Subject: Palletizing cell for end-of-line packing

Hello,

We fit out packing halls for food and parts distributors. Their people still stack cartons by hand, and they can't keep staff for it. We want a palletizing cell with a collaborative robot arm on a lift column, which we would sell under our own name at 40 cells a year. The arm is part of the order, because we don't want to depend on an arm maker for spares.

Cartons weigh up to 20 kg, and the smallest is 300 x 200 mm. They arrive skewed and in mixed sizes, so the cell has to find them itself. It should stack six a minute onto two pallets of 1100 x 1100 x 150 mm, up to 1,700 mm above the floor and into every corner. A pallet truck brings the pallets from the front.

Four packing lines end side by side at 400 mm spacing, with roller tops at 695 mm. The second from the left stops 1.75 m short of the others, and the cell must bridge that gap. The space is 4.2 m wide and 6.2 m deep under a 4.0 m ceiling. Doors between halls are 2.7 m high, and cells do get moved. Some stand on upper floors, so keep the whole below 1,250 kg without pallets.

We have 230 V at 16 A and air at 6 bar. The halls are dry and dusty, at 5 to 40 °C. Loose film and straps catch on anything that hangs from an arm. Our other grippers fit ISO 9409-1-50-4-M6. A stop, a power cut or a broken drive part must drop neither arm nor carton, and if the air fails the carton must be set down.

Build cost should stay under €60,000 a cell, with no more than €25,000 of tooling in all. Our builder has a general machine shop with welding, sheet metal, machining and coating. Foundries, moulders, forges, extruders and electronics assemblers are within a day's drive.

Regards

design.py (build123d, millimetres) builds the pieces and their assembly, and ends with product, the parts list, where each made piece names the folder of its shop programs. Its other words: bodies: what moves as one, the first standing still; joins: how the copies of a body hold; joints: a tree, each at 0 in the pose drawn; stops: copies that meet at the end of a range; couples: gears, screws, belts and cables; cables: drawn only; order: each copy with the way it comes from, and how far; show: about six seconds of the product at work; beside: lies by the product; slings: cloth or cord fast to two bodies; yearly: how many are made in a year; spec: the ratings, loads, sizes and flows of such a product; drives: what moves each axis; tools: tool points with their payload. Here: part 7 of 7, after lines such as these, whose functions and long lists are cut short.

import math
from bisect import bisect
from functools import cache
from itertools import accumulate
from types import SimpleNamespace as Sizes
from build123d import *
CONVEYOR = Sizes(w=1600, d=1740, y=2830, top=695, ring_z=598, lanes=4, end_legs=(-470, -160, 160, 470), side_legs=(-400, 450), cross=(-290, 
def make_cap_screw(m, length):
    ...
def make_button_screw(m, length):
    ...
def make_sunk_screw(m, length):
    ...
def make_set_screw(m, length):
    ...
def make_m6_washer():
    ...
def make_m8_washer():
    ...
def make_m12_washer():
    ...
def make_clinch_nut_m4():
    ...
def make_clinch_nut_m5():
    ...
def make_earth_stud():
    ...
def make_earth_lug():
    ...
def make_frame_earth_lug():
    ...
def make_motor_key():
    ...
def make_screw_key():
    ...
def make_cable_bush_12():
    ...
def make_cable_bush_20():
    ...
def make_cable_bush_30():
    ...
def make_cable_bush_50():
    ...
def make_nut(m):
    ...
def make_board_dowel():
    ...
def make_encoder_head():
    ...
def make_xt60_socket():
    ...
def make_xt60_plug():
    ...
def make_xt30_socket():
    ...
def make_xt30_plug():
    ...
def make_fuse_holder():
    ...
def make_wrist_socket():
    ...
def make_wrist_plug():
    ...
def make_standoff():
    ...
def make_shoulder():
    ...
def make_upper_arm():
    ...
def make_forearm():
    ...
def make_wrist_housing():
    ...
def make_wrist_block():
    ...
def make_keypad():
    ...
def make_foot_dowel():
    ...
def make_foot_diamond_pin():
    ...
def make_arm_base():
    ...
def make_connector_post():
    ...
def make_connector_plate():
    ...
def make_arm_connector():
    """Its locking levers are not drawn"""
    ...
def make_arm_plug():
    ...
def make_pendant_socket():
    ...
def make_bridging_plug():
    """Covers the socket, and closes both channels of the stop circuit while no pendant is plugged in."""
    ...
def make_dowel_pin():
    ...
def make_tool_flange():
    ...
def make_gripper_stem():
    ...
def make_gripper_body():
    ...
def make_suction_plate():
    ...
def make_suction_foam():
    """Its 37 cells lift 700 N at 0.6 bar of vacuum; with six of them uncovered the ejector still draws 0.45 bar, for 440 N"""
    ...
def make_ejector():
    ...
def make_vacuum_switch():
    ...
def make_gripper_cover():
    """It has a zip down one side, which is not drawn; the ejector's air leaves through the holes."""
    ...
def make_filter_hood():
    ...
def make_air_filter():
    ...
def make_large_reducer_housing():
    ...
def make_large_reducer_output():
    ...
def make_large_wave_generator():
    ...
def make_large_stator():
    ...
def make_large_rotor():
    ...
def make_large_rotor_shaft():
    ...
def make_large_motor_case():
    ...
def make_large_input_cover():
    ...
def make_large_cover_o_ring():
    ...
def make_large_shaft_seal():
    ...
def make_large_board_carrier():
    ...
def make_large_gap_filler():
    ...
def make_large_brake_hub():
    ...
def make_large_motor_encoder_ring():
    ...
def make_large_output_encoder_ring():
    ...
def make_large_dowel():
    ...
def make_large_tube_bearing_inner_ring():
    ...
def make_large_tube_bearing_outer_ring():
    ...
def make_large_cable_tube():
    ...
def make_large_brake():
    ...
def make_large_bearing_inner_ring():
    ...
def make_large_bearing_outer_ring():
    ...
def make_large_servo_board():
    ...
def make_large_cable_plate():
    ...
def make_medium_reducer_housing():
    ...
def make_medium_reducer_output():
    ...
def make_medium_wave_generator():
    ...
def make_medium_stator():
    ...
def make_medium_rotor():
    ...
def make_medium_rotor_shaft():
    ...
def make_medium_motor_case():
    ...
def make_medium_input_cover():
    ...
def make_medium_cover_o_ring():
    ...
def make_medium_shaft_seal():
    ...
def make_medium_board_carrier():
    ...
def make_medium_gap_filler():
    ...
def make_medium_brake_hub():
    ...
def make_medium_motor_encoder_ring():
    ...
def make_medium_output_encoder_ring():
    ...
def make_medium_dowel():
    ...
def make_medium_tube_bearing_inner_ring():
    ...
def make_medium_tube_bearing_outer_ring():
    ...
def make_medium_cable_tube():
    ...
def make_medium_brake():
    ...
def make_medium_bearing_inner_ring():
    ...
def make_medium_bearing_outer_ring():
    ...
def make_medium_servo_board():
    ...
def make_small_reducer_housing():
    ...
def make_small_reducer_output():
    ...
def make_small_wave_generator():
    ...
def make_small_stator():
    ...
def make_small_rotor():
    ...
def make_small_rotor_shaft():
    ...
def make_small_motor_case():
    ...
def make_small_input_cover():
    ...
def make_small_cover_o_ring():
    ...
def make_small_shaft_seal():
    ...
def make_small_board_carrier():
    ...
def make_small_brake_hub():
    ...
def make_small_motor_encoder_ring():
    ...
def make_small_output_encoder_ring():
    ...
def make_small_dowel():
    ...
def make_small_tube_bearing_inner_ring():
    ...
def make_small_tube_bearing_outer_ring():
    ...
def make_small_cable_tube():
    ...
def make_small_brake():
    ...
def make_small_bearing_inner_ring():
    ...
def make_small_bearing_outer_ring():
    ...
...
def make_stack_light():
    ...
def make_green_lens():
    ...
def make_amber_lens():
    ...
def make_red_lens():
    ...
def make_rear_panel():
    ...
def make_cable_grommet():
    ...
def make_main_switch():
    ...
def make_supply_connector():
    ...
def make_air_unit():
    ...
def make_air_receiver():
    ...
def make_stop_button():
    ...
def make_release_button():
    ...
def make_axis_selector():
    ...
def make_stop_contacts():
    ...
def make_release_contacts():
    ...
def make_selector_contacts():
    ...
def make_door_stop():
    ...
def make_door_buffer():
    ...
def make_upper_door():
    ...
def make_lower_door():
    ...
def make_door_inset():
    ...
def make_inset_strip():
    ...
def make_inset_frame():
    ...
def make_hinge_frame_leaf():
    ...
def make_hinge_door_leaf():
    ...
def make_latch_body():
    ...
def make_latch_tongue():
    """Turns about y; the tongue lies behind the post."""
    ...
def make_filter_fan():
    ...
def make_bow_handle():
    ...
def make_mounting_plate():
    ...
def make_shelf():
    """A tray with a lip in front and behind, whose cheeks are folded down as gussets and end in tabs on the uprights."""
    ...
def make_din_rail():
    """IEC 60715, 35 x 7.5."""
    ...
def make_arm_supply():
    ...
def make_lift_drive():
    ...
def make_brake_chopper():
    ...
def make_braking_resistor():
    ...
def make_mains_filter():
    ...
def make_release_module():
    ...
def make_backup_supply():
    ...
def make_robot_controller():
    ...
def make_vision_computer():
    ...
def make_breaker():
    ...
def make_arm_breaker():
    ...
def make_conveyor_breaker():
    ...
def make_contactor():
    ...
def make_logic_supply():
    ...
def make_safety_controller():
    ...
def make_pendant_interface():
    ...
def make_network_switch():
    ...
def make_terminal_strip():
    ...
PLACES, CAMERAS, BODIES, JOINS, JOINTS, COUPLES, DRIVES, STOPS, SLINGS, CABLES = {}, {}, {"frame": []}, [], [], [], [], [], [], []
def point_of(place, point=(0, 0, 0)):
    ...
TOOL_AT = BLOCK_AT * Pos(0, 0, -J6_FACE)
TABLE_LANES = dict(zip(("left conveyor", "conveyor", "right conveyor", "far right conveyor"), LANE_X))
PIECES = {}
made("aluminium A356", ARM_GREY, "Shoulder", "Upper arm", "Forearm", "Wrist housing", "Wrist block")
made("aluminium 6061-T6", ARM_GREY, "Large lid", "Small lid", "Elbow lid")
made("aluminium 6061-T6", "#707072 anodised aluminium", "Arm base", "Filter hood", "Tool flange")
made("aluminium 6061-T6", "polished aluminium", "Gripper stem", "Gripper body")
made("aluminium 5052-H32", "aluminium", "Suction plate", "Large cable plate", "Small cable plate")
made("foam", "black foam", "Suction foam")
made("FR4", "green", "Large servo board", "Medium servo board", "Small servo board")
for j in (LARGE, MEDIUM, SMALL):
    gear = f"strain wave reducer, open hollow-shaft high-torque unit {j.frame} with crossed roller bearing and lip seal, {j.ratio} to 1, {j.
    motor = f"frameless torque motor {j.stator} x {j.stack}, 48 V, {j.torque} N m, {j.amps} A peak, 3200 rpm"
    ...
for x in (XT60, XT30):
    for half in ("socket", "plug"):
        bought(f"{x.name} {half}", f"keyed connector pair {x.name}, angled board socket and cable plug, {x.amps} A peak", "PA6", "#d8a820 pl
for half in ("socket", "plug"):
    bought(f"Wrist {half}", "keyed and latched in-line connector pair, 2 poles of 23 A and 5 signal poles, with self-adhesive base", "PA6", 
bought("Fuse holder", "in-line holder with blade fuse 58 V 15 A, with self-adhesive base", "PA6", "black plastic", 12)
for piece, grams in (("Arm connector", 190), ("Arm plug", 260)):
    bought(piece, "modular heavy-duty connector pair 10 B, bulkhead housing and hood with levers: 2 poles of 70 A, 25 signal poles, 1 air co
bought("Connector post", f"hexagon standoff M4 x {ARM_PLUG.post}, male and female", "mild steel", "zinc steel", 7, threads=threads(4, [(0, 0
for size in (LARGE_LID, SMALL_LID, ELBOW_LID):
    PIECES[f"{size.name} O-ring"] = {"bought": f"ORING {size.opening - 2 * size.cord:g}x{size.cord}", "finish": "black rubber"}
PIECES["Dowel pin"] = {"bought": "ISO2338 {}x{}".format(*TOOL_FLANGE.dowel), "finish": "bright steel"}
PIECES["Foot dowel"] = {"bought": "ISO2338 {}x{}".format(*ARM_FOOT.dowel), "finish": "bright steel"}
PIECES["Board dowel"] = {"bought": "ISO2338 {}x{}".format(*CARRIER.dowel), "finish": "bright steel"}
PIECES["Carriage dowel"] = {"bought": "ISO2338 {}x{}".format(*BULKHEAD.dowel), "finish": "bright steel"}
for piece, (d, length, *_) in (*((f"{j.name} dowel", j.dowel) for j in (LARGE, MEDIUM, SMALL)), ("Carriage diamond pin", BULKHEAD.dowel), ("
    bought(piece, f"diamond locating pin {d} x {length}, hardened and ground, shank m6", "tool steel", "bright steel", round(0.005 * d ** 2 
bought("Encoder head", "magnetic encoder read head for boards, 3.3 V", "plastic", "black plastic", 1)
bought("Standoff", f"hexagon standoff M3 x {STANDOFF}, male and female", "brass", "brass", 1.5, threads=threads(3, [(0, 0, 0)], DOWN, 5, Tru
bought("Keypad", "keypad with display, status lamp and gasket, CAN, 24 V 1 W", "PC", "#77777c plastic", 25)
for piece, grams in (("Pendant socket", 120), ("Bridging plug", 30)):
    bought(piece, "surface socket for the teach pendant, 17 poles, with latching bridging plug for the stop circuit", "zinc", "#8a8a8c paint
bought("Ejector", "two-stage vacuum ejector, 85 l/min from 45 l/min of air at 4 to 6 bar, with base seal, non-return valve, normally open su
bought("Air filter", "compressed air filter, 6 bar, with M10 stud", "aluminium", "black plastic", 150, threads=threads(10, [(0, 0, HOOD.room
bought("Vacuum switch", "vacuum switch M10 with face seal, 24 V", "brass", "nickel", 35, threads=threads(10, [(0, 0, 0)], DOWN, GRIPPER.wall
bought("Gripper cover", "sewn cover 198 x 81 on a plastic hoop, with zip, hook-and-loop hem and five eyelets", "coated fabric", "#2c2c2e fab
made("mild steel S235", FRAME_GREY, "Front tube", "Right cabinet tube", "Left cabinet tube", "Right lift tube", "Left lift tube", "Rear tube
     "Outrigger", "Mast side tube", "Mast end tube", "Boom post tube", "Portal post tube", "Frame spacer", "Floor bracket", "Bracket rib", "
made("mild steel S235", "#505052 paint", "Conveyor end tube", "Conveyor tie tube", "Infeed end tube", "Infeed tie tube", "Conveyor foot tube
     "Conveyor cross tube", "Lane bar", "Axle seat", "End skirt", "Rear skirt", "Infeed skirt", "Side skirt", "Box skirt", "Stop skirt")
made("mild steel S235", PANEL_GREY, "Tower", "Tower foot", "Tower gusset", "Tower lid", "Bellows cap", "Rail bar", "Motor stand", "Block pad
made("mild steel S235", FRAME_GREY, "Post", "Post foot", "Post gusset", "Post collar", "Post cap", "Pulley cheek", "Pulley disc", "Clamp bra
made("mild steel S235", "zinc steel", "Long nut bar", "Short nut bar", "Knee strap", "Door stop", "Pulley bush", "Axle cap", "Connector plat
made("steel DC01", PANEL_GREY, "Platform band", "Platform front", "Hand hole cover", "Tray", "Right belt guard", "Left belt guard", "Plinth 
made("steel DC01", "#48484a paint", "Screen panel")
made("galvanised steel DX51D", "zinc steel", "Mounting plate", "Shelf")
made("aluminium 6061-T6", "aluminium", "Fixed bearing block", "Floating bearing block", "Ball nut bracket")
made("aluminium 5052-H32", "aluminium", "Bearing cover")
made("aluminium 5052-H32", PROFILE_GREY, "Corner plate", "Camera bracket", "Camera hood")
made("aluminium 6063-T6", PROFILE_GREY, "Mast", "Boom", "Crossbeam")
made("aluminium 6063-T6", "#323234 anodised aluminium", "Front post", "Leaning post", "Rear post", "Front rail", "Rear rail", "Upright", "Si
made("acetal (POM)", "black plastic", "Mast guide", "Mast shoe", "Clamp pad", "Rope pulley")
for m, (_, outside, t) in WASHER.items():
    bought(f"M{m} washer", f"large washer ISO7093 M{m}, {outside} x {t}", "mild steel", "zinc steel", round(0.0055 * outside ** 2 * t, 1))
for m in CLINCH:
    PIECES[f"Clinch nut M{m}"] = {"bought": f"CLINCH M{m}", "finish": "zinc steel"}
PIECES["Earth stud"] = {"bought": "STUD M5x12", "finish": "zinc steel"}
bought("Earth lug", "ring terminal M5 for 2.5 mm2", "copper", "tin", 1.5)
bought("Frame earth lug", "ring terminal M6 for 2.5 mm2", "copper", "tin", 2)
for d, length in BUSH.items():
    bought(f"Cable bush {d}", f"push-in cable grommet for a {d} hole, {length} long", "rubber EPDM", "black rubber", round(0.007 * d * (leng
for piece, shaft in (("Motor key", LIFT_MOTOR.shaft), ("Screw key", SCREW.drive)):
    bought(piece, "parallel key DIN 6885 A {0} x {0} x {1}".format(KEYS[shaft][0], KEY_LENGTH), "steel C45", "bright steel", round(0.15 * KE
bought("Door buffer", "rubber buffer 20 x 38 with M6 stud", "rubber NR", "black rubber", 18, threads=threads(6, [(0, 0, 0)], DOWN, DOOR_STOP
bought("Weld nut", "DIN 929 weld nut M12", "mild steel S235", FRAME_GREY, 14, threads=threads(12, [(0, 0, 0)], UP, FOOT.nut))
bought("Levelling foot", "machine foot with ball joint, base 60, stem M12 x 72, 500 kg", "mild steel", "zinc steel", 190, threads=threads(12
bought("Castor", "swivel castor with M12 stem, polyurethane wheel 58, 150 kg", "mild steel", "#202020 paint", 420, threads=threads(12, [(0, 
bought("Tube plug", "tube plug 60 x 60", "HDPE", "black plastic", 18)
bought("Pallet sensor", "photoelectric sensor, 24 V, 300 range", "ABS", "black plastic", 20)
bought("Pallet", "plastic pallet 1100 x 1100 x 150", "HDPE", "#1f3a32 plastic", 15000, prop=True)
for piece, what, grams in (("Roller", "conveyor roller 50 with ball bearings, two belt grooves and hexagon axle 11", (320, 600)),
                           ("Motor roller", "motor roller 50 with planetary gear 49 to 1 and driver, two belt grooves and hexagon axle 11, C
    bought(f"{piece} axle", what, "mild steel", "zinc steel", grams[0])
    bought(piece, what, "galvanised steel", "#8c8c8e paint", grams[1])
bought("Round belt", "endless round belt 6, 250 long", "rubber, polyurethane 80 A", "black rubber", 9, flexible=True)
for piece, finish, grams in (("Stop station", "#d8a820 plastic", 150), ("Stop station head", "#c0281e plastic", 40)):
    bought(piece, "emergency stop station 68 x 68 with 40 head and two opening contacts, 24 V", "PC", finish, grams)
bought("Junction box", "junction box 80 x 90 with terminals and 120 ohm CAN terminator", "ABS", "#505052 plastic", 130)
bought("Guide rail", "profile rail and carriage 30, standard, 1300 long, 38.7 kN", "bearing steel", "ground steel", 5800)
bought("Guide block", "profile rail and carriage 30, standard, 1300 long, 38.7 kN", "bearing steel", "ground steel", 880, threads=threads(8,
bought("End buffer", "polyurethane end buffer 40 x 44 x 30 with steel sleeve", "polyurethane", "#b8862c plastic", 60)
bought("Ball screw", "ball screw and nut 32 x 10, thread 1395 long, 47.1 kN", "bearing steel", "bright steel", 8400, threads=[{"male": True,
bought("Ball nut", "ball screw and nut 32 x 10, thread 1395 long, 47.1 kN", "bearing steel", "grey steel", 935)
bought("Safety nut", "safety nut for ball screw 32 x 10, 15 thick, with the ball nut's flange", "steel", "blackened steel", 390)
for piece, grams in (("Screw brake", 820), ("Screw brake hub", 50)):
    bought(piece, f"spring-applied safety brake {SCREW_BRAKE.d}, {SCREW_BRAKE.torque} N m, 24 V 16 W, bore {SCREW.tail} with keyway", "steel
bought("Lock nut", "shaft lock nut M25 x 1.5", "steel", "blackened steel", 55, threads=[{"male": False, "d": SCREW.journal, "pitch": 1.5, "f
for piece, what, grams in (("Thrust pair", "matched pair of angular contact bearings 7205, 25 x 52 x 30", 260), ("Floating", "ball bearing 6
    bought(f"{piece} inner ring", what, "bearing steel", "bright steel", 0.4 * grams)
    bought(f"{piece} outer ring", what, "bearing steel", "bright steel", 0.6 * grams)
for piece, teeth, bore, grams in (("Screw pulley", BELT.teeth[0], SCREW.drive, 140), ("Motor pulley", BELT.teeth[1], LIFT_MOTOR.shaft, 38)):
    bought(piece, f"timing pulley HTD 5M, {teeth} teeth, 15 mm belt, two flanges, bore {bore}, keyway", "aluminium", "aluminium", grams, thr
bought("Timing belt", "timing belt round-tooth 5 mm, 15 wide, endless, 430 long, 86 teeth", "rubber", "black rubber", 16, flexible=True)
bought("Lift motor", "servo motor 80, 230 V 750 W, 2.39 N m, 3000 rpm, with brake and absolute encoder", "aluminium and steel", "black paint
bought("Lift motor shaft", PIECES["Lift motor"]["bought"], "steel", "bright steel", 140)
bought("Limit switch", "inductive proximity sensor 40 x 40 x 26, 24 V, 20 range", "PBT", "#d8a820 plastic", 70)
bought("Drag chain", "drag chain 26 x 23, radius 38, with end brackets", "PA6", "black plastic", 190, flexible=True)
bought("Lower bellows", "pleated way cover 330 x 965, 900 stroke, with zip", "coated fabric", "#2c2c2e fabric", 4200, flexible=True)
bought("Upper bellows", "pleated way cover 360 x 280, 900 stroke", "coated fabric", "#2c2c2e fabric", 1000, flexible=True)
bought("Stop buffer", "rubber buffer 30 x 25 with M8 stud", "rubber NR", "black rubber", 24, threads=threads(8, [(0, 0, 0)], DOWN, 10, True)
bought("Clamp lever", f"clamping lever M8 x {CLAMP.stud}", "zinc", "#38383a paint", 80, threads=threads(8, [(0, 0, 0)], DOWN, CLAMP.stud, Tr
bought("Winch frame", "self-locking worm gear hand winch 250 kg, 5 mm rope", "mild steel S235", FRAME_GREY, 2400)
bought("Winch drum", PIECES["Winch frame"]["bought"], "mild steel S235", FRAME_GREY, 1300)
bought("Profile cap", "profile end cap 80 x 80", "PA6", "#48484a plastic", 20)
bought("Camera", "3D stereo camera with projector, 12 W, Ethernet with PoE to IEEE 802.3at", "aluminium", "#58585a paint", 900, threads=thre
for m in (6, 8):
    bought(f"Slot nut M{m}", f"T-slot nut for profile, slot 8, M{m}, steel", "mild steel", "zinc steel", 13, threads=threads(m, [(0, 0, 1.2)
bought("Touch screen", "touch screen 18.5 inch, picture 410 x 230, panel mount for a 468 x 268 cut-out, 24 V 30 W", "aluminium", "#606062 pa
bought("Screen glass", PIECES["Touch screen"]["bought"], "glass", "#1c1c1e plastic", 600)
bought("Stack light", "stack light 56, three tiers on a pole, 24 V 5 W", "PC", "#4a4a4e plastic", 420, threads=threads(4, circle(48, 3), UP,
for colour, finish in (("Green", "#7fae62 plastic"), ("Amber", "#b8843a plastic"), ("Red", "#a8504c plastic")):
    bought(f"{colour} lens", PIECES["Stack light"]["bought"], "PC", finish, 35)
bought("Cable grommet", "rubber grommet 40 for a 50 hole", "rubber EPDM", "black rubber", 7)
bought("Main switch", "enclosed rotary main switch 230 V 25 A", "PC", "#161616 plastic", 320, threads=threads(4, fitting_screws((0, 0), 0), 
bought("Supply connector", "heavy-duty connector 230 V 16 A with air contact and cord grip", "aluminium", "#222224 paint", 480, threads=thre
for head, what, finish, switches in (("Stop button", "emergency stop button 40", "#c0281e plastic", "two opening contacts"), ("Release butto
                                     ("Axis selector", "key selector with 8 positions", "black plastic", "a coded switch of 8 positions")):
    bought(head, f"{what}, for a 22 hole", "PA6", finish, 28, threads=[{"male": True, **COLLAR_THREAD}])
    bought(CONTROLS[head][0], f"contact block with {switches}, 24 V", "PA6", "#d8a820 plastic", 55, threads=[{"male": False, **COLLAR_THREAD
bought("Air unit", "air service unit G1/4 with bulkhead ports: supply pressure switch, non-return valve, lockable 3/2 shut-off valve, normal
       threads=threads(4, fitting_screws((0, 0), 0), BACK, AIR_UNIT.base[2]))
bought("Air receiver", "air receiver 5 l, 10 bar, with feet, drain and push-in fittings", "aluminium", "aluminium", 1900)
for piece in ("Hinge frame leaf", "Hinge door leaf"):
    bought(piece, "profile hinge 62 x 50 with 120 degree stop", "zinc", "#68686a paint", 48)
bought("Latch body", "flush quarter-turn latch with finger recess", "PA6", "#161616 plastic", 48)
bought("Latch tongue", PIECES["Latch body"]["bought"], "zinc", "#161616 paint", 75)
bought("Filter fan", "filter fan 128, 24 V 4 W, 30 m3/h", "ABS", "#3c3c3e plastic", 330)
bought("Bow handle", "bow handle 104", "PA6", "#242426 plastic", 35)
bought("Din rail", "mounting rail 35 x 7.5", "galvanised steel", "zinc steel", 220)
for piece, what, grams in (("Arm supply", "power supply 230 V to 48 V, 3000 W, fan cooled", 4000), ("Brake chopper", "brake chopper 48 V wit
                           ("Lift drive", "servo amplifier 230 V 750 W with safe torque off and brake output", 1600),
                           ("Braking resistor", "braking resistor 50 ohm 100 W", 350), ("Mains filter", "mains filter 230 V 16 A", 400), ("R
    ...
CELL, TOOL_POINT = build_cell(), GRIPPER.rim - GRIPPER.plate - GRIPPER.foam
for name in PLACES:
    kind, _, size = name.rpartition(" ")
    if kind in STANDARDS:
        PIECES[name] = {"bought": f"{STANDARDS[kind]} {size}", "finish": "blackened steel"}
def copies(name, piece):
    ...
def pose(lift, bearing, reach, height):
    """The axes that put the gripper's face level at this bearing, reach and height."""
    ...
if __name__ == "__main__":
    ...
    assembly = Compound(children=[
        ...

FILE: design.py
        *copies("Portal post tube", make_portal_post_tube()),  # Portal post tube
        *copies("Frame spacer", make_frame_spacer()),  # Frame spacer
        *copies("Cap screw M12x200", make_cap_screw(12, 200)),  # Cap screw M12x200
        *copies("Tower foot", make_tower_foot()),  # Tower foot
        *copies("Tower", make_tower()),  # Tower
        *copies("M8 boss", make_m8_boss()),  # M8 boss
        *copies("Tower gusset", make_tower_gusset()),  # Tower gusset
        *copies("Tower lid", make_tower_lid()),  # Tower lid
        *copies("Rail bar", make_rail_bar()),  # Rail bar
        *copies("Block pad", make_block_pad()),  # Block pad
        *copies("Motor stand", make_motor_stand()),  # Motor stand
        *copies("Cable bush 30", make_cable_bush_30()),  # Cable bush 30
        *copies("Earth lug", make_earth_lug()),  # Earth lug
        *copies("Button screw M5x8", make_button_screw(5, 8)),  # Button screw M5x8
        *copies("Guide rail", make_guide_rail()),  # Guide rail
        *copies("Guide block", make_guide_block()),  # Guide block
        *copies("End buffer", make_end_buffer()),  # End buffer
        *copies("Ball screw", make_ball_screw()),  # Ball screw
        *copies("Safety nut", make_safety_nut()),  # Safety nut
        *copies("Ball nut", make_ball_nut()),  # Ball nut
        *copies("Ball nut bracket", make_ball_nut_bracket()),  # Ball nut bracket
        *copies("Bearing cover", make_bearing_cover()),  # Bearing cover
        *copies("Thrust pair inner ring", make_thrust_pair_inner_ring()),  # Thrust pair inner ring
        *copies("Thrust pair outer ring", make_thrust_pair_outer_ring()),  # Thrust pair outer ring
        *copies("Fixed bearing block", make_fixed_bearing_block()),  # Fixed bearing block
        *copies("Lock nut", make_lock_nut()),  # Lock nut
        *copies("Floating bearing block", make_floating_bearing_block()),  # Floating bearing block
        *copies("Floating inner ring", make_floating_inner_ring()),  # Floating inner ring
        *copies("Floating outer ring", make_floating_outer_ring()),  # Floating outer ring
        *copies("Button screw M5x12", make_button_screw(5, 12)),  # Button screw M5x12
        *copies("Motor key", make_motor_key()),  # Motor key
        *copies("Screw brake", make_screw_brake()),  # Screw brake
        *copies("Screw brake hub", make_screw_brake_hub()),  # Screw brake hub
        *copies("Cap screw M5x50", make_cap_screw(5, 50)),  # Cap screw M5x50
        *copies("Screw key", make_screw_key()),  # Screw key
        *copies("Screw pulley", make_screw_pulley()),  # Screw pulley
        *copies("Set screw M5x6", make_set_screw(5, 6)),  # Set screw M5x6
        *copies("Cap screw M8x70", make_cap_screw(8, 70)),  # Cap screw M8x70
        *copies("Cap screw M8x50", make_cap_screw(8, 50)),  # Cap screw M8x50
        *copies("Lift motor", make_lift_motor()),  # Lift motor
        *copies("Lift motor shaft", make_lift_motor_shaft()),  # Lift motor shaft
        *copies("Motor pulley", make_motor_pulley()),  # Motor pulley
        *copies("Cap screw M6x25", make_cap_screw(6, 25)),  # Cap screw M6x25
        *copies("Nut M6", make_nut(6)),  # Nut M6
        *copies("Timing belt", make_timing_belt()),  # Timing belt
        *copies("Right belt guard", make_right_belt_guard()),  # Right belt guard
        *copies("Button screw M6x10", make_button_screw(6, 10)),  # Button screw M6x10
        *copies("Left belt guard", make_left_belt_guard()),  # Left belt guard
        *copies("Limit switch", make_limit_switch()),  # Limit switch
        *copies("Cap screw M5x25", make_cap_screw(5, 25)),  # Cap screw M5x25
        *copies("Cap screw M16x100", make_cap_screw(16, 100)),  # Cap screw M16x100
        *copies("Nut M16", make_nut(16)),  # Nut M16
        *copies("Tray", make_tray()),  # Tray
        *copies("Drag chain", make_drag_chain()),  # Drag chain
        *copies("Button screw M5x10", make_button_screw(5, 10)),  # Button screw M5x10
        *copies("Bulkhead", make_bulkhead()),  # Bulkhead
        *copies("Platform beam", make_platform_beam()),  # Platform beam
        *copies("Deck", make_deck()),  # Deck
        *copies("Deck rib", make_deck_rib()),  # Deck rib
        *copies("Deck cross rib", make_deck_cross_rib()),  # Deck cross rib
        *copies("Platform floor", make_platform_floor()),  # Platform floor
        *copies("Clinch nut M5", make_clinch_nut_m5()),  # Clinch nut M5
        *copies("Platform front", make_platform_front()),  # Platform front
        *copies("Platform band", make_platform_band()),  # Platform band
        *copies("Foot dowel", make_foot_dowel()),  # Foot dowel
        *copies("Foot diamond pin", make_foot_diamond_pin()),  # Foot diamond pin
        *copies("Carriage plate", make_carriage_plate()),  # Carriage plate
        *copies("Carriage dowel", make_carriage_dowel()),  # Carriage dowel
        *copies("Carriage diamond pin", make_carriage_diamond_pin()),  # Carriage diamond pin
        *copies("Cap screw M10x35", make_cap_screw(10, 35)),  # Cap screw M10x35
        *copies("Filter hood", make_filter_hood()),  # Filter hood
        *copies("Air filter", make_air_filter()),  # Air filter
        *copies("Cap screw M4x16", make_cap_screw(4, 16)),  # Cap screw M4x16
        *copies("Cap screw M8x25", make_cap_screw(8, 25)),  # Cap screw M8x25
        *copies("Cap screw M8x35", make_cap_screw(8, 35)),  # Cap screw M8x35
        *copies("Upper bellows", make_upper_bellows()),  # Upper bellows
        *copies("Bellows cap", make_bellows_cap()),  # Bellows cap
        *copies("Lower bellows", make_lower_bellows()),  # Lower bellows
        *copies("Wrist block", make_wrist_block()),  # Wrist block
        *copies("Small reducer housing", make_small_reducer_housing()),  # Small reducer housing
        *copies("Small reducer output", make_small_reducer_output()),  # Small reducer output
        *copies("Small wave generator", make_small_wave_generator()),  # Small wave generator
        *copies("Small dowel", make_small_dowel()),  # Small dowel
        *copies("Small input cover", make_small_input_cover()),  # Small input cover
        *copies("Small shaft seal", make_small_shaft_seal()),  # Small shaft seal
        *copies("Small cover O-ring", make_small_cover_o_ring()),  # Small cover O-ring
        *copies("Small rotor shaft", make_small_rotor_shaft()),  # Small rotor shaft
        *copies("Small tube bearing inner ring", make_small_tube_bearing_inner_ring()),  # Small tube bearing inner ring
        *copies("Small tube bearing outer ring", make_small_tube_bearing_outer_ring()),  # Small tube bearing outer ring
        *copies("Set screw M3x6", make_set_screw(3, 6)),  # Set screw M3x6
        *copies("Small rotor", make_small_rotor()),  # Small rotor
        *copies("Small bearing inner ring", make_small_bearing_inner_ring()),  # Small bearing inner ring
        *copies("Small bearing outer ring", make_small_bearing_outer_ring()),  # Small bearing outer ring
        *copies("Small motor case", make_small_motor_case()),  # Small motor case
        *copies("Small stator", make_small_stator()),  # Small stator
        *copies("Cap screw M2.5x16", make_cap_screw(2.5, 16)),  # Cap screw M2.5x16
        *copies("Small brake", make_small_brake()),  # Small brake
        *copies("Small brake hub", make_small_brake_hub()),  # Small brake hub
        *copies("Small board carrier", make_small_board_carrier()),  # Small board carrier
        *copies("Board dowel", make_board_dowel()),  # Board dowel
        *copies("Sunk screw M3x20", make_sunk_screw(3, 20)),  # Sunk screw M3x20
        *copies("Small motor encoder ring", make_small_motor_encoder_ring()),  # Small motor encoder ring
        *copies("Small cable tube", make_small_cable_tube()),  # Small cable tube
        *copies("Standoff", make_standoff()),  # Standoff
        *copies("Small servo board", make_small_servo_board()),  # Small servo board
        *copies("Encoder head", make_encoder_head()),  # Encoder head
        *copies("XT30 socket", make_xt30_socket()),  # XT30 socket
        *copies("Small output encoder ring", make_small_output_encoder_ring()),  # Small output encoder ring
        *copies("Small cable plate", make_small_cable_plate()),  # Small cable plate
        *copies("Button screw M3x6", make_button_screw(3, 6)),  # Button screw M3x6
        *copies("Cap screw M3x16", make_cap_screw(3, 16)),  # Cap screw M3x16
        *copies("XT30 plug", make_xt30_plug()),  # XT30 plug
        *copies("Keypad", make_keypad()),  # Keypad
        *copies("Sunk screw M3x10", make_sunk_screw(3, 10)),  # Sunk screw M3x10
        *copies("Wrist housing", make_wrist_housing()),  # Wrist housing
        *copies("Upper arm", make_upper_arm()),  # Upper arm
        *copies("Medium reducer housing", make_medium_reducer_housing()),  # Medium reducer housing
        *copies("Medium reducer output", make_medium_reducer_output()),  # Medium reducer output
        *copies("Medium wave generator", make_medium_wave_generator()),  # Medium wave generator
        *copies("Medium dowel", make_medium_dowel()),  # Medium dowel
        *copies("Medium input cover", make_medium_input_cover()),  # Medium input cover
        *copies("Medium shaft seal", make_medium_shaft_seal()),  # Medium shaft seal
        *copies("Medium cover O-ring", make_medium_cover_o_ring()),  # Medium cover O-ring
        *copies("Medium rotor shaft", make_medium_rotor_shaft()),  # Medium rotor shaft
        *copies("Medium tube bearing inner ring", make_medium_tube_bearing_inner_ring()),  # Medium tube bearing inner ring
        *copies("Medium tube bearing outer ring", make_medium_tube_bearing_outer_ring()),  # Medium tube bearing outer ring
        *copies("Set screw M3x8", make_set_screw(3, 8)),  # Set screw M3x8
        *copies("Medium rotor", make_medium_rotor()),  # Medium rotor
        *copies("Medium bearing inner ring", make_medium_bearing_inner_ring()),  # Medium bearing inner ring
        *copies("Medium bearing outer ring", make_medium_bearing_outer_ring()),  # Medium bearing outer ring
        *copies("Medium motor case", make_medium_motor_case()),  # Medium motor case
        *copies("Medium stator", make_medium_stator()),  # Medium stator
        *copies("Medium brake", make_medium_brake()),  # Medium brake
        *copies("Medium brake hub", make_medium_brake_hub()),  # Medium brake hub
        *copies("Medium board carrier", make_medium_board_carrier()),  # Medium board carrier
        *copies("Sunk screw M4x25", make_sunk_screw(4, 25)),  # Sunk screw M4x25

        *copies("Medium motor encoder ring", make_medium_motor_encoder_ring()),  # Medium motor encoder ring
        *copies("Medium cable tube", make_medium_cable_tube()),  # Medium cable tube
        *copies("Medium gap filler", make_medium_gap_filler()),  # Medium gap filler
        *copies("Medium servo board", make_medium_servo_board()),  # Medium servo board
        *copies("Medium output encoder ring", make_medium_output_encoder_ring()),  # Medium output encoder ring
        *copies("Large cable plate", make_large_cable_plate()),  # Large cable plate
        *copies("Cap screw M5x22", make_cap_screw(5, 22)),  # Cap screw M5x22
        *copies("Large reducer housing", make_large_reducer_housing()),  # Large reducer housing
        *copies("Large reducer output", make_large_reducer_output()),  # Large reducer output
        *copies("Large wave generator", make_large_wave_generator()),  # Large wave generator
        *copies("Large dowel", make_large_dowel()),  # Large dowel
        *copies("Large input cover", make_large_input_cover()),  # Large input cover
        *copies("Large shaft seal", make_large_shaft_seal()),  # Large shaft seal
        *copies("Large cover O-ring", make_large_cover_o_ring()),  # Large cover O-ring
        *copies("Large rotor shaft", make_large_rotor_shaft()),  # Large rotor shaft
        *copies("Large tube bearing inner ring", make_large_tube_bearing_inner_ring()),  # Large tube bearing inner ring
        *copies("Large tube bearing outer ring", make_large_tube_bearing_outer_ring()),  # Large tube bearing outer ring
        *copies("Set screw M4x10", make_set_screw(4, 10)),  # Set screw M4x10
        *copies("Large rotor", make_large_rotor()),  # Large rotor
        *copies("Large bearing inner ring", make_large_bearing_inner_ring()),  # Large bearing inner ring
        *copies("Large bearing outer ring", make_large_bearing_outer_ring()),  # Large bearing outer ring
        *copies("Large motor case", make_large_motor_case()),  # Large motor case
        *copies("Large stator", make_large_stator()),  # Large stator
        *copies("Large brake", make_large_brake()),  # Large brake
        *copies("Large brake hub", make_large_brake_hub()),  # Large brake hub
        *copies("Large board carrier", make_large_board_carrier()),  # Large board carrier
        *copies("Large motor encoder ring", make_large_motor_encoder_ring()),  # Large motor encoder ring
        *copies("Large cable tube", make_large_cable_tube()),  # Large cable tube
        *copies("Large gap filler", make_large_gap_filler()),  # Large gap filler
        *copies("Large servo board", make_large_servo_board()),  # Large servo board
        *copies("XT60 socket", make_xt60_socket()),  # XT60 socket
        *copies("Large output encoder ring", make_large_output_encoder_ring()),  # Large output encoder ring
        *copies("XT60 plug", make_xt60_plug()),  # XT60 plug
        *copies("Shoulder", make_shoulder()),  # Shoulder
        *copies("Arm base", make_arm_base()),  # Arm base
        *copies("Connector post", make_connector_post()),  # Connector post
        *copies("Connector plate", make_connector_plate()),  # Connector plate
        *copies("Arm connector", make_arm_connector()),  # Arm connector
        *copies("Button screw M4x8", make_button_screw(4, 8)),  # Button screw M4x8
        *copies("Forearm", make_forearm()),  # Forearm
        *copies("Cap screw M8x20", make_cap_screw(8, 20)),  # Cap screw M8x20
        *copies("Fuse holder", make_fuse_holder()),  # Fuse holder
        *copies("Wrist socket", make_wrist_socket()),  # Wrist socket
        *copies("Wrist plug", make_wrist_plug()),  # Wrist plug
        *copies("Large lid", make_large_lid()),  # Large lid
        *copies("Large O-ring", make_large_o_ring()),  # Large O-ring
        *copies("Sunk screw M3x8", make_sunk_screw(3, 8)),  # Sunk screw M3x8
        *copies("Elbow lid", make_elbow_lid()),  # Elbow lid
        *copies("Elbow O-ring", make_elbow_o_ring()),  # Elbow O-ring
        *copies("Small lid", make_small_lid()),  # Small lid
        *copies("Small O-ring", make_small_o_ring()),  # Small O-ring
        *copies("Pendant socket", make_pendant_socket()),  # Pendant socket
        *copies("Bridging plug", make_bridging_plug()),  # Bridging plug
        *copies("Tool flange", make_tool_flange()),  # Tool flange
        *copies("Dowel pin", make_dowel_pin()),  # Dowel pin
        *copies("Gripper stem", make_gripper_stem()),  # Gripper stem
        *copies("Cable bush 12", make_cable_bush_12()),  # Cable bush 12
        *copies("Button screw M6x16", make_button_screw(6, 16)),  # Button screw M6x16
        *copies("Gripper body", make_gripper_body()),  # Gripper body
        *copies("Ejector", make_ejector()),  # Ejector
        *copies("Button screw M4x12", make_button_screw(4, 12)),  # Button screw M4x12
        *copies("Vacuum switch", make_vacuum_switch()),  # Vacuum switch
        *copies("Suction plate", make_suction_plate()),  # Suction plate
        *copies("Sunk screw M4x10", make_sunk_screw(4, 10)),  # Sunk screw M4x10
        *copies("Suction foam", make_suction_foam()),  # Suction foam
        *copies("Gripper cover", make_gripper_cover()),  # Gripper cover
        *copies("Cap screw M10x25", make_cap_screw(10, 25)),  # Cap screw M10x25
        *copies("Arm plug", make_arm_plug()),  # Arm plug
        *copies("Hand hole cover", make_hand_hole_cover()),  # Hand hole cover
        *copies("Button screw M4x6", make_button_screw(4, 6)),  # Button screw M4x6
        *copies("Front post", make_front_post()),  # Front post
        *copies("Slot nut M6", make_slot_nut_m6()),  # Slot nut M6
        *copies("Rear post", make_rear_post()),  # Rear post
        *copies("Rear rail", make_rear_rail()),  # Rear rail
        *copies("Button screw M8x20", make_button_screw(8, 20)),  # Button screw M8x20
        *copies("Upright", make_upright()),  # Upright
        *copies("Front rail", make_front_rail()),  # Front rail
        *copies("Side rail", make_side_rail()),  # Side rail
        *copies("Top rail", make_top_rail()),  # Top rail
        *copies("Door stop", make_door_stop()),  # Door stop
        *copies("Door buffer", make_door_buffer()),  # Door buffer
        *copies("Leaning post", make_leaning_post()),  # Leaning post
        *copies("Knee strap", make_knee_strap()),  # Knee strap
        *copies("Lower side panel", make_lower_side_panel()),  # Lower side panel
        *copies("Earth stud", make_earth_stud()),  # Earth stud
        *copies("Nut M5", make_nut(5)),  # Nut M5
        *copies("Upper left panel", make_upper_left_panel()),  # Upper left panel
        *copies("Bow handle", make_bow_handle()),  # Bow handle
        *copies("Upper right panel", make_upper_right_panel()),  # Upper right panel
        *copies("Frame earth lug", make_frame_earth_lug()),  # Frame earth lug
        *copies("Stop button", make_stop_button()),  # Stop button
        *copies("Stop contacts", make_stop_contacts()),  # Stop contacts
        *copies("Release button", make_release_button()),  # Release button
        *copies("Release contacts", make_release_contacts()),  # Release contacts
        *copies("Axis selector", make_axis_selector()),  # Axis selector
        *copies("Selector contacts", make_selector_contacts()),  # Selector contacts
        *copies("Mounting plate", make_mounting_plate()),  # Mounting plate
        *copies("Cable bush 50", make_cable_bush_50()),  # Cable bush 50
        *copies("Din rail", make_din_rail()),  # Din rail
        *copies("Breaker", make_breaker()),  # Breaker
        *copies("Contactor", make_contactor()),  # Contactor
        *copies("Logic supply", make_logic_supply()),  # Logic supply
        *copies("Safety controller", make_safety_controller()),  # Safety controller
        *copies("Pendant interface", make_pendant_interface()),  # Pendant interface
        *copies("Network switch", make_network_switch()),  # Network switch
        *copies("Arm breaker", make_arm_breaker()),  # Arm breaker
        *copies("Conveyor breaker", make_conveyor_breaker()),  # Conveyor breaker
        *copies("Terminal strip", make_terminal_strip()),  # Terminal strip
        *copies("Arm supply", make_arm_supply()),  # Arm supply
        *copies("Lift drive", make_lift_drive()),  # Lift drive
        *copies("Brake chopper", make_brake_chopper()),  # Brake chopper
        *copies("Braking resistor", make_braking_resistor()),  # Braking resistor
        *copies("Mains filter", make_mains_filter()),  # Mains filter
        *copies("Release module", make_release_module()),  # Release module
        *copies("Backup supply", make_backup_supply()),  # Backup supply
        *copies("Shelf", make_shelf()),  # Shelf
        *copies("Robot controller", make_robot_controller()),  # Robot controller
        *copies("Vision computer", make_vision_computer()),  # Vision computer
        *copies("Air receiver", make_air_receiver()),  # Air receiver
        *copies("Lower door", make_lower_door()),  # Lower door
        *copies("Filter fan", make_filter_fan()),  # Filter fan
        *copies("Latch body", make_latch_body()),  # Latch body
        *copies("Hinge frame leaf", make_hinge_frame_leaf()),  # Hinge frame leaf
        *copies("Hinge door leaf", make_hinge_door_leaf()),  # Hinge door leaf
        *copies("Button screw M5x16", make_button_screw(5, 16)),  # Button screw M5x16
        *copies("Latch tongue", make_latch_tongue()),  # Latch tongue
        *copies("Upper door", make_upper_door()),  # Upper door
        *copies("Inset frame", make_inset_frame()),  # Inset frame
        *copies("Door inset", make_door_inset()),  # Door inset
        *copies("Inset strip", make_inset_strip()),  # Inset strip
        *copies("Screen panel", make_screen_panel()),  # Screen panel
        *copies("Touch screen", make_touch_screen()),  # Touch screen
        *copies("Screen glass", make_screen_glass()),  # Screen glass
        *copies("Roof", make_roof()),  # Roof
        *copies("Green lens", make_green_lens()),  # Green lens
        *copies("Amber lens", make_amber_lens()),  # Amber lens
        *copies("Red lens", make_red_lens()),  # Red lens
        *copies("Stack light", make_stack_light()),  # Stack light
        *copies("Rear panel", make_rear_panel()),  # Rear panel
        *copies("Clinch nut M4", make_clinch_nut_m4()),  # Clinch nut M4
        *copies("Stop station", make_stop_station()),  # Stop station
        *copies("Stop station head", make_stop_station_head()),  # Stop station head
        *copies("Cap screw M4x10", make_cap_screw(4, 10)),  # Cap screw M4x10
        *copies("Cable grommet", make_cable_grommet()),  # Cable grommet
        *copies("Main switch", make_main_switch()),  # Main switch
        *copies("Supply connector", make_supply_connector()),  # Supply connector
        *copies("Air unit", make_air_unit()),  # Air unit
        *copies("Cap screw M6x70", make_cap_screw(6, 70)),  # Cap screw M6x70
        *copies("Conveyor end tube", make_conveyor_end_tube()),  # Conveyor end tube
        *copies("Conveyor foot tube", make_conveyor_foot_tube()),  # Conveyor foot tube
        *copies("Conveyor tie tube", make_conveyor_tie_tube()),  # Conveyor tie tube
        *copies("Conveyor spine", make_conveyor_spine()),  # Conveyor spine
        *copies("Conveyor leg", make_conveyor_leg()),  # Conveyor leg
        *copies("Conveyor side tube", make_conveyor_side_tube()),  # Conveyor side tube
        *copies("Conveyor cross tube", make_conveyor_cross_tube()),  # Conveyor cross tube
        *copies("Lane bar", make_lane_bar()),  # Lane bar
        *copies("Axle seat", make_axle_seat()),  # Axle seat
        *copies("Side skirt", make_side_skirt()),  # Side skirt
        *copies("Box skirt", make_box_skirt()),  # Box skirt
        *copies("Stop skirt", make_stop_skirt()),  # Stop skirt
        *copies("Rear skirt", make_rear_skirt()),  # Rear skirt
        *copies("End skirt", make_end_skirt()),  # End skirt
        *copies("Roller axle", make_roller_axle()),  # Roller axle
        *copies("Roller", make_roller()),  # Roller
        *copies("Motor roller axle", make_motor_roller_axle()),  # Motor roller axle
        *copies("Motor roller", make_motor_roller()),  # Motor roller
        *copies("Axle cap", make_axle_cap()),  # Axle cap
        *copies("Cap screw M4x25", make_cap_screw(4, 25)),  # Cap screw M4x25
        *copies("Round belt", make_round_belt()),  # Round belt
        *copies("Junction box", make_junction_box()),  # Junction box
        *copies("Infeed tie tube", make_infeed_tie_tube()),  # Infeed tie tube
        *copies("Infeed end tube", make_infeed_end_tube()),  # Infeed end tube
        *copies("Infeed skirt", make_infeed_skirt()),  # Infeed skirt
        *copies("M12 washer", make_m12_washer()),  # M12 washer
        *copies("Cap screw M12x220", make_cap_screw(12, 220)),  # Cap screw M12x220
        *copies("Post foot", make_post_foot()),  # Post foot
        *copies("Post", make_post()),  # Post
        *copies("Post gusset", make_post_gusset()),  # Post gusset
        *copies("Post collar", make_post_collar()),  # Post collar
        *copies("Winch pad", make_winch_pad()),  # Winch pad
        *copies("Cable bush 20", make_cable_bush_20()),  # Cable bush 20
        *copies("Stop buffer", make_stop_buffer()),  # Stop buffer
        *copies("Post cap", make_post_cap()),  # Post cap
        *copies("Pulley cheek", make_pulley_cheek()),  # Pulley cheek
        *copies("Clamp bracket", make_clamp_bracket()),  # Clamp bracket
        *copies("Clamp pad", make_clamp_pad()),  # Clamp pad
        *copies("Pulley bush", make_pulley_bush()),  # Pulley bush
        *copies("Rope pulley", make_rope_pulley()),  # Rope pulley
        *copies("Pulley disc", make_pulley_disc()),  # Pulley disc
        *copies("Cap screw M10x45", make_cap_screw(10, 45)),  # Cap screw M10x45
        *copies("Nut M10", make_nut(10)),  # Nut M10
        *copies("Mast guide", make_mast_guide()),  # Mast guide
        *copies("M6 washer", make_m6_washer()),  # M6 washer
        *copies("Cap screw M6x30", make_cap_screw(6, 30)),  # Cap screw M6x30
        *copies("Mast", make_mast()),  # Mast
        *copies("Mast shoe", make_mast_shoe()),  # Mast shoe
        *copies("M8 washer", make_m8_washer()),  # M8 washer
        *copies("Cap screw M8x40", make_cap_screw(8, 40)),  # Cap screw M8x40
        *copies("Cap screw M6x12", make_cap_screw(6, 12)),  # Cap screw M6x12
        *copies("Cap screw M12x30", make_cap_screw(12, 30)),  # Cap screw M12x30
        *copies("Slot nut M8", make_slot_nut_m8()),  # Slot nut M8
        *copies("Clamp lever", make_clamp_lever()),  # Clamp lever
        *copies("Winch frame", make_winch_frame()),  # Winch frame
        *copies("Winch drum", make_winch_drum()),  # Winch drum
        *copies("Cap screw M8x14", make_cap_screw(8, 14)),  # Cap screw M8x14
        *copies("Cap screw M16x90", make_cap_screw(16, 90)),  # Cap screw M16x90
        *copies("Boom", make_boom()),  # Boom
        *copies("Short nut bar", make_short_nut_bar()),  # Short nut bar
        *copies("Long nut bar", make_long_nut_bar()),  # Long nut bar
        *copies("Profile cap", make_profile_cap()),  # Profile cap
        *copies("Corner plate", make_corner_plate()),  # Corner plate
        *copies("Camera bracket", make_camera_bracket()),  # Camera bracket
        *copies("Button screw M8x14", make_button_screw(8, 14)),  # Button screw M8x14
        *copies("Camera", make_camera()),  # Camera
        *copies("Camera hood", make_camera_hood()),  # Camera hood
        *copies("Crossbeam", make_crossbeam()),  # Crossbeam
        *copies("Pallet", make_pallet()),  # Pallet
    ])

product = {
    "name": "Cobot palletizing cell with lift column",
    "yearly": 40,
    "pieces": PIECES,
    "bodies": BODIES,
    "joins": JOINS,
    "joints": JOINTS,
    "stops": STOPS,
    "couples": COUPLES,
    "drives": DRIVES,
    "slings": SLINGS,
    # 230 V 16 A: supply connector, main switch, breaker, filter, terminal strip; from there the 48 V supply, the lift drive and the 24 V supply.
    # Earth: from the terminal strip to studs of their own on plate, rear, side and screen panels, roof and doors, and to the cabinet's frame and the tower; the lift motor has it in its cable.
    # 48 V, 40 A and 62 A peak: arm supply, arm breaker, contactors 1 and 2 in series, brake chopper, then two 6 mm2 cores (125 C, 54 A) up the tower and the drag chain to the arm's plug, and from board to board to J3.
    #   J3's board feeds J4 to J6 through a 15 A fuse and a plug, both behind the forearm's lid, and 1.5 mm2 cores (22 A). The controller keeps the sum of the joints under the breaker's curve and the supply's 3000 W, and arm supply and lift drive together under 2900 W from the mains.
    #   Each servo board drives its motor (50, 33 or 10 A peak) and its brake over their own leads, and carries the heads of both encoders.
    # 48 V 10 A: arm supply, conveyor breaker, contactor 3, junction box, five motor rollers (2.8 A peak each), with CAN from the robot controller; the portal camera slows a carton before the end skirt.
    # 24 V 20 A: logic supply to safety controller, network switch, both computers, screen, fans, pendant, backup supply and the lift drive's brake output. The switch feeds the three cameras by PoE, 36 of its 60 W.
    # 24 V 1 A, which no stop cuts: from the backup supply through the release module, with CAN, to every servo board's logic and encoders, and from J6 to keypad, ejector valves and vacuum switch.
    #   So the gripper keeps its carton through a stop, and on the battery through a mains failure.
    #   The boards count whole turns, and the controller stores them once the brakes have closed.
    # Lift drive: motor and brake (13 A peak), screw brake, encoder, braking resistor, two limit switches. It closes both brakes at once if the motor loses its load, as when the belt breaks.
    # Safety controller: stop button, three stop stations and pendant on two channels; spare inputs take the site's scanners or fence. Robot controller: stack light, pallet sensors, CAN.
    #   A stop is of category 1: the motors brake for 0.5 s, then all three contactors and the lift drive's torque drop, and the brakes, whose coils lose their supply, close to hold.
    # Brake release, without drive power or mains: the key selector wakes the backup supply and picks one axis, whose brake opens while the release button is held.
    #   A joint's coil then draws on the release core, 24 V through the button's second contact, and the lift's two on an output of the release module; the motor's phases are shorted, so the axis can be pushed but sinks only slowly.
    # Air, 6 bar: supply connector, air unit, receiver, filter on the deck, arm's plug, through all six joints to the ejector.
    #   The shut-off vents the cell and takes a padlock. The dump valve shuts and vents it when the main switch is off; the release module keeps it open only while a carton is held.
    #   Under 5.5 bar at the inlet the pressure switch has the carton set down, for which the receiver lasts 10 s.
    # Cooling: both fans blow in, and the air leaves through the rear panel.
    # The signal plugs at the cables' ends and the ties along them are not drawn
    "cables": CABLES,
    "tools": [{"on": "Gripper body-1", "at": point_of(TOOL_AT, (0, 0, TOOL_POINT)), "payload_kg": 20}],
    "beside": ["Pallet-1", "Pallet-2"],
    "order": CELL.steps,
    "show": [{"move": {**pose(-120, -15, 900, 1650), **dict.fromkeys([*TABLE_LANES, "infeed"], 480)}, "seconds": 1},
             {"move": {**pose(-320, 99, 900, 1300), "J5": 15, "J6": -90, **dict.fromkeys([*TABLE_LANES, "infeed"], 1200)}, "seconds": 1.5},
             {"move": {**pose(-430, 99, 950, CONVEYOR.top + 250), "J5": 0}, "seconds": 0.9},
             {"move": pose(-490, 99, 880, 1200), "seconds": 0.5},
             {"move": {**pose(-690, -15, 880, 1100), "J6": 0}, "seconds": 1.5},
             {"move": {**pose(-880, -31, 1664, 400), "J6": 59}, "seconds": 1.6},
             {"move": pose(-780, -20, 1150, 1000), "seconds": 1.3}],
    "spec": {"grams": 1100000, "volts": 230, "watts": 3500},
}
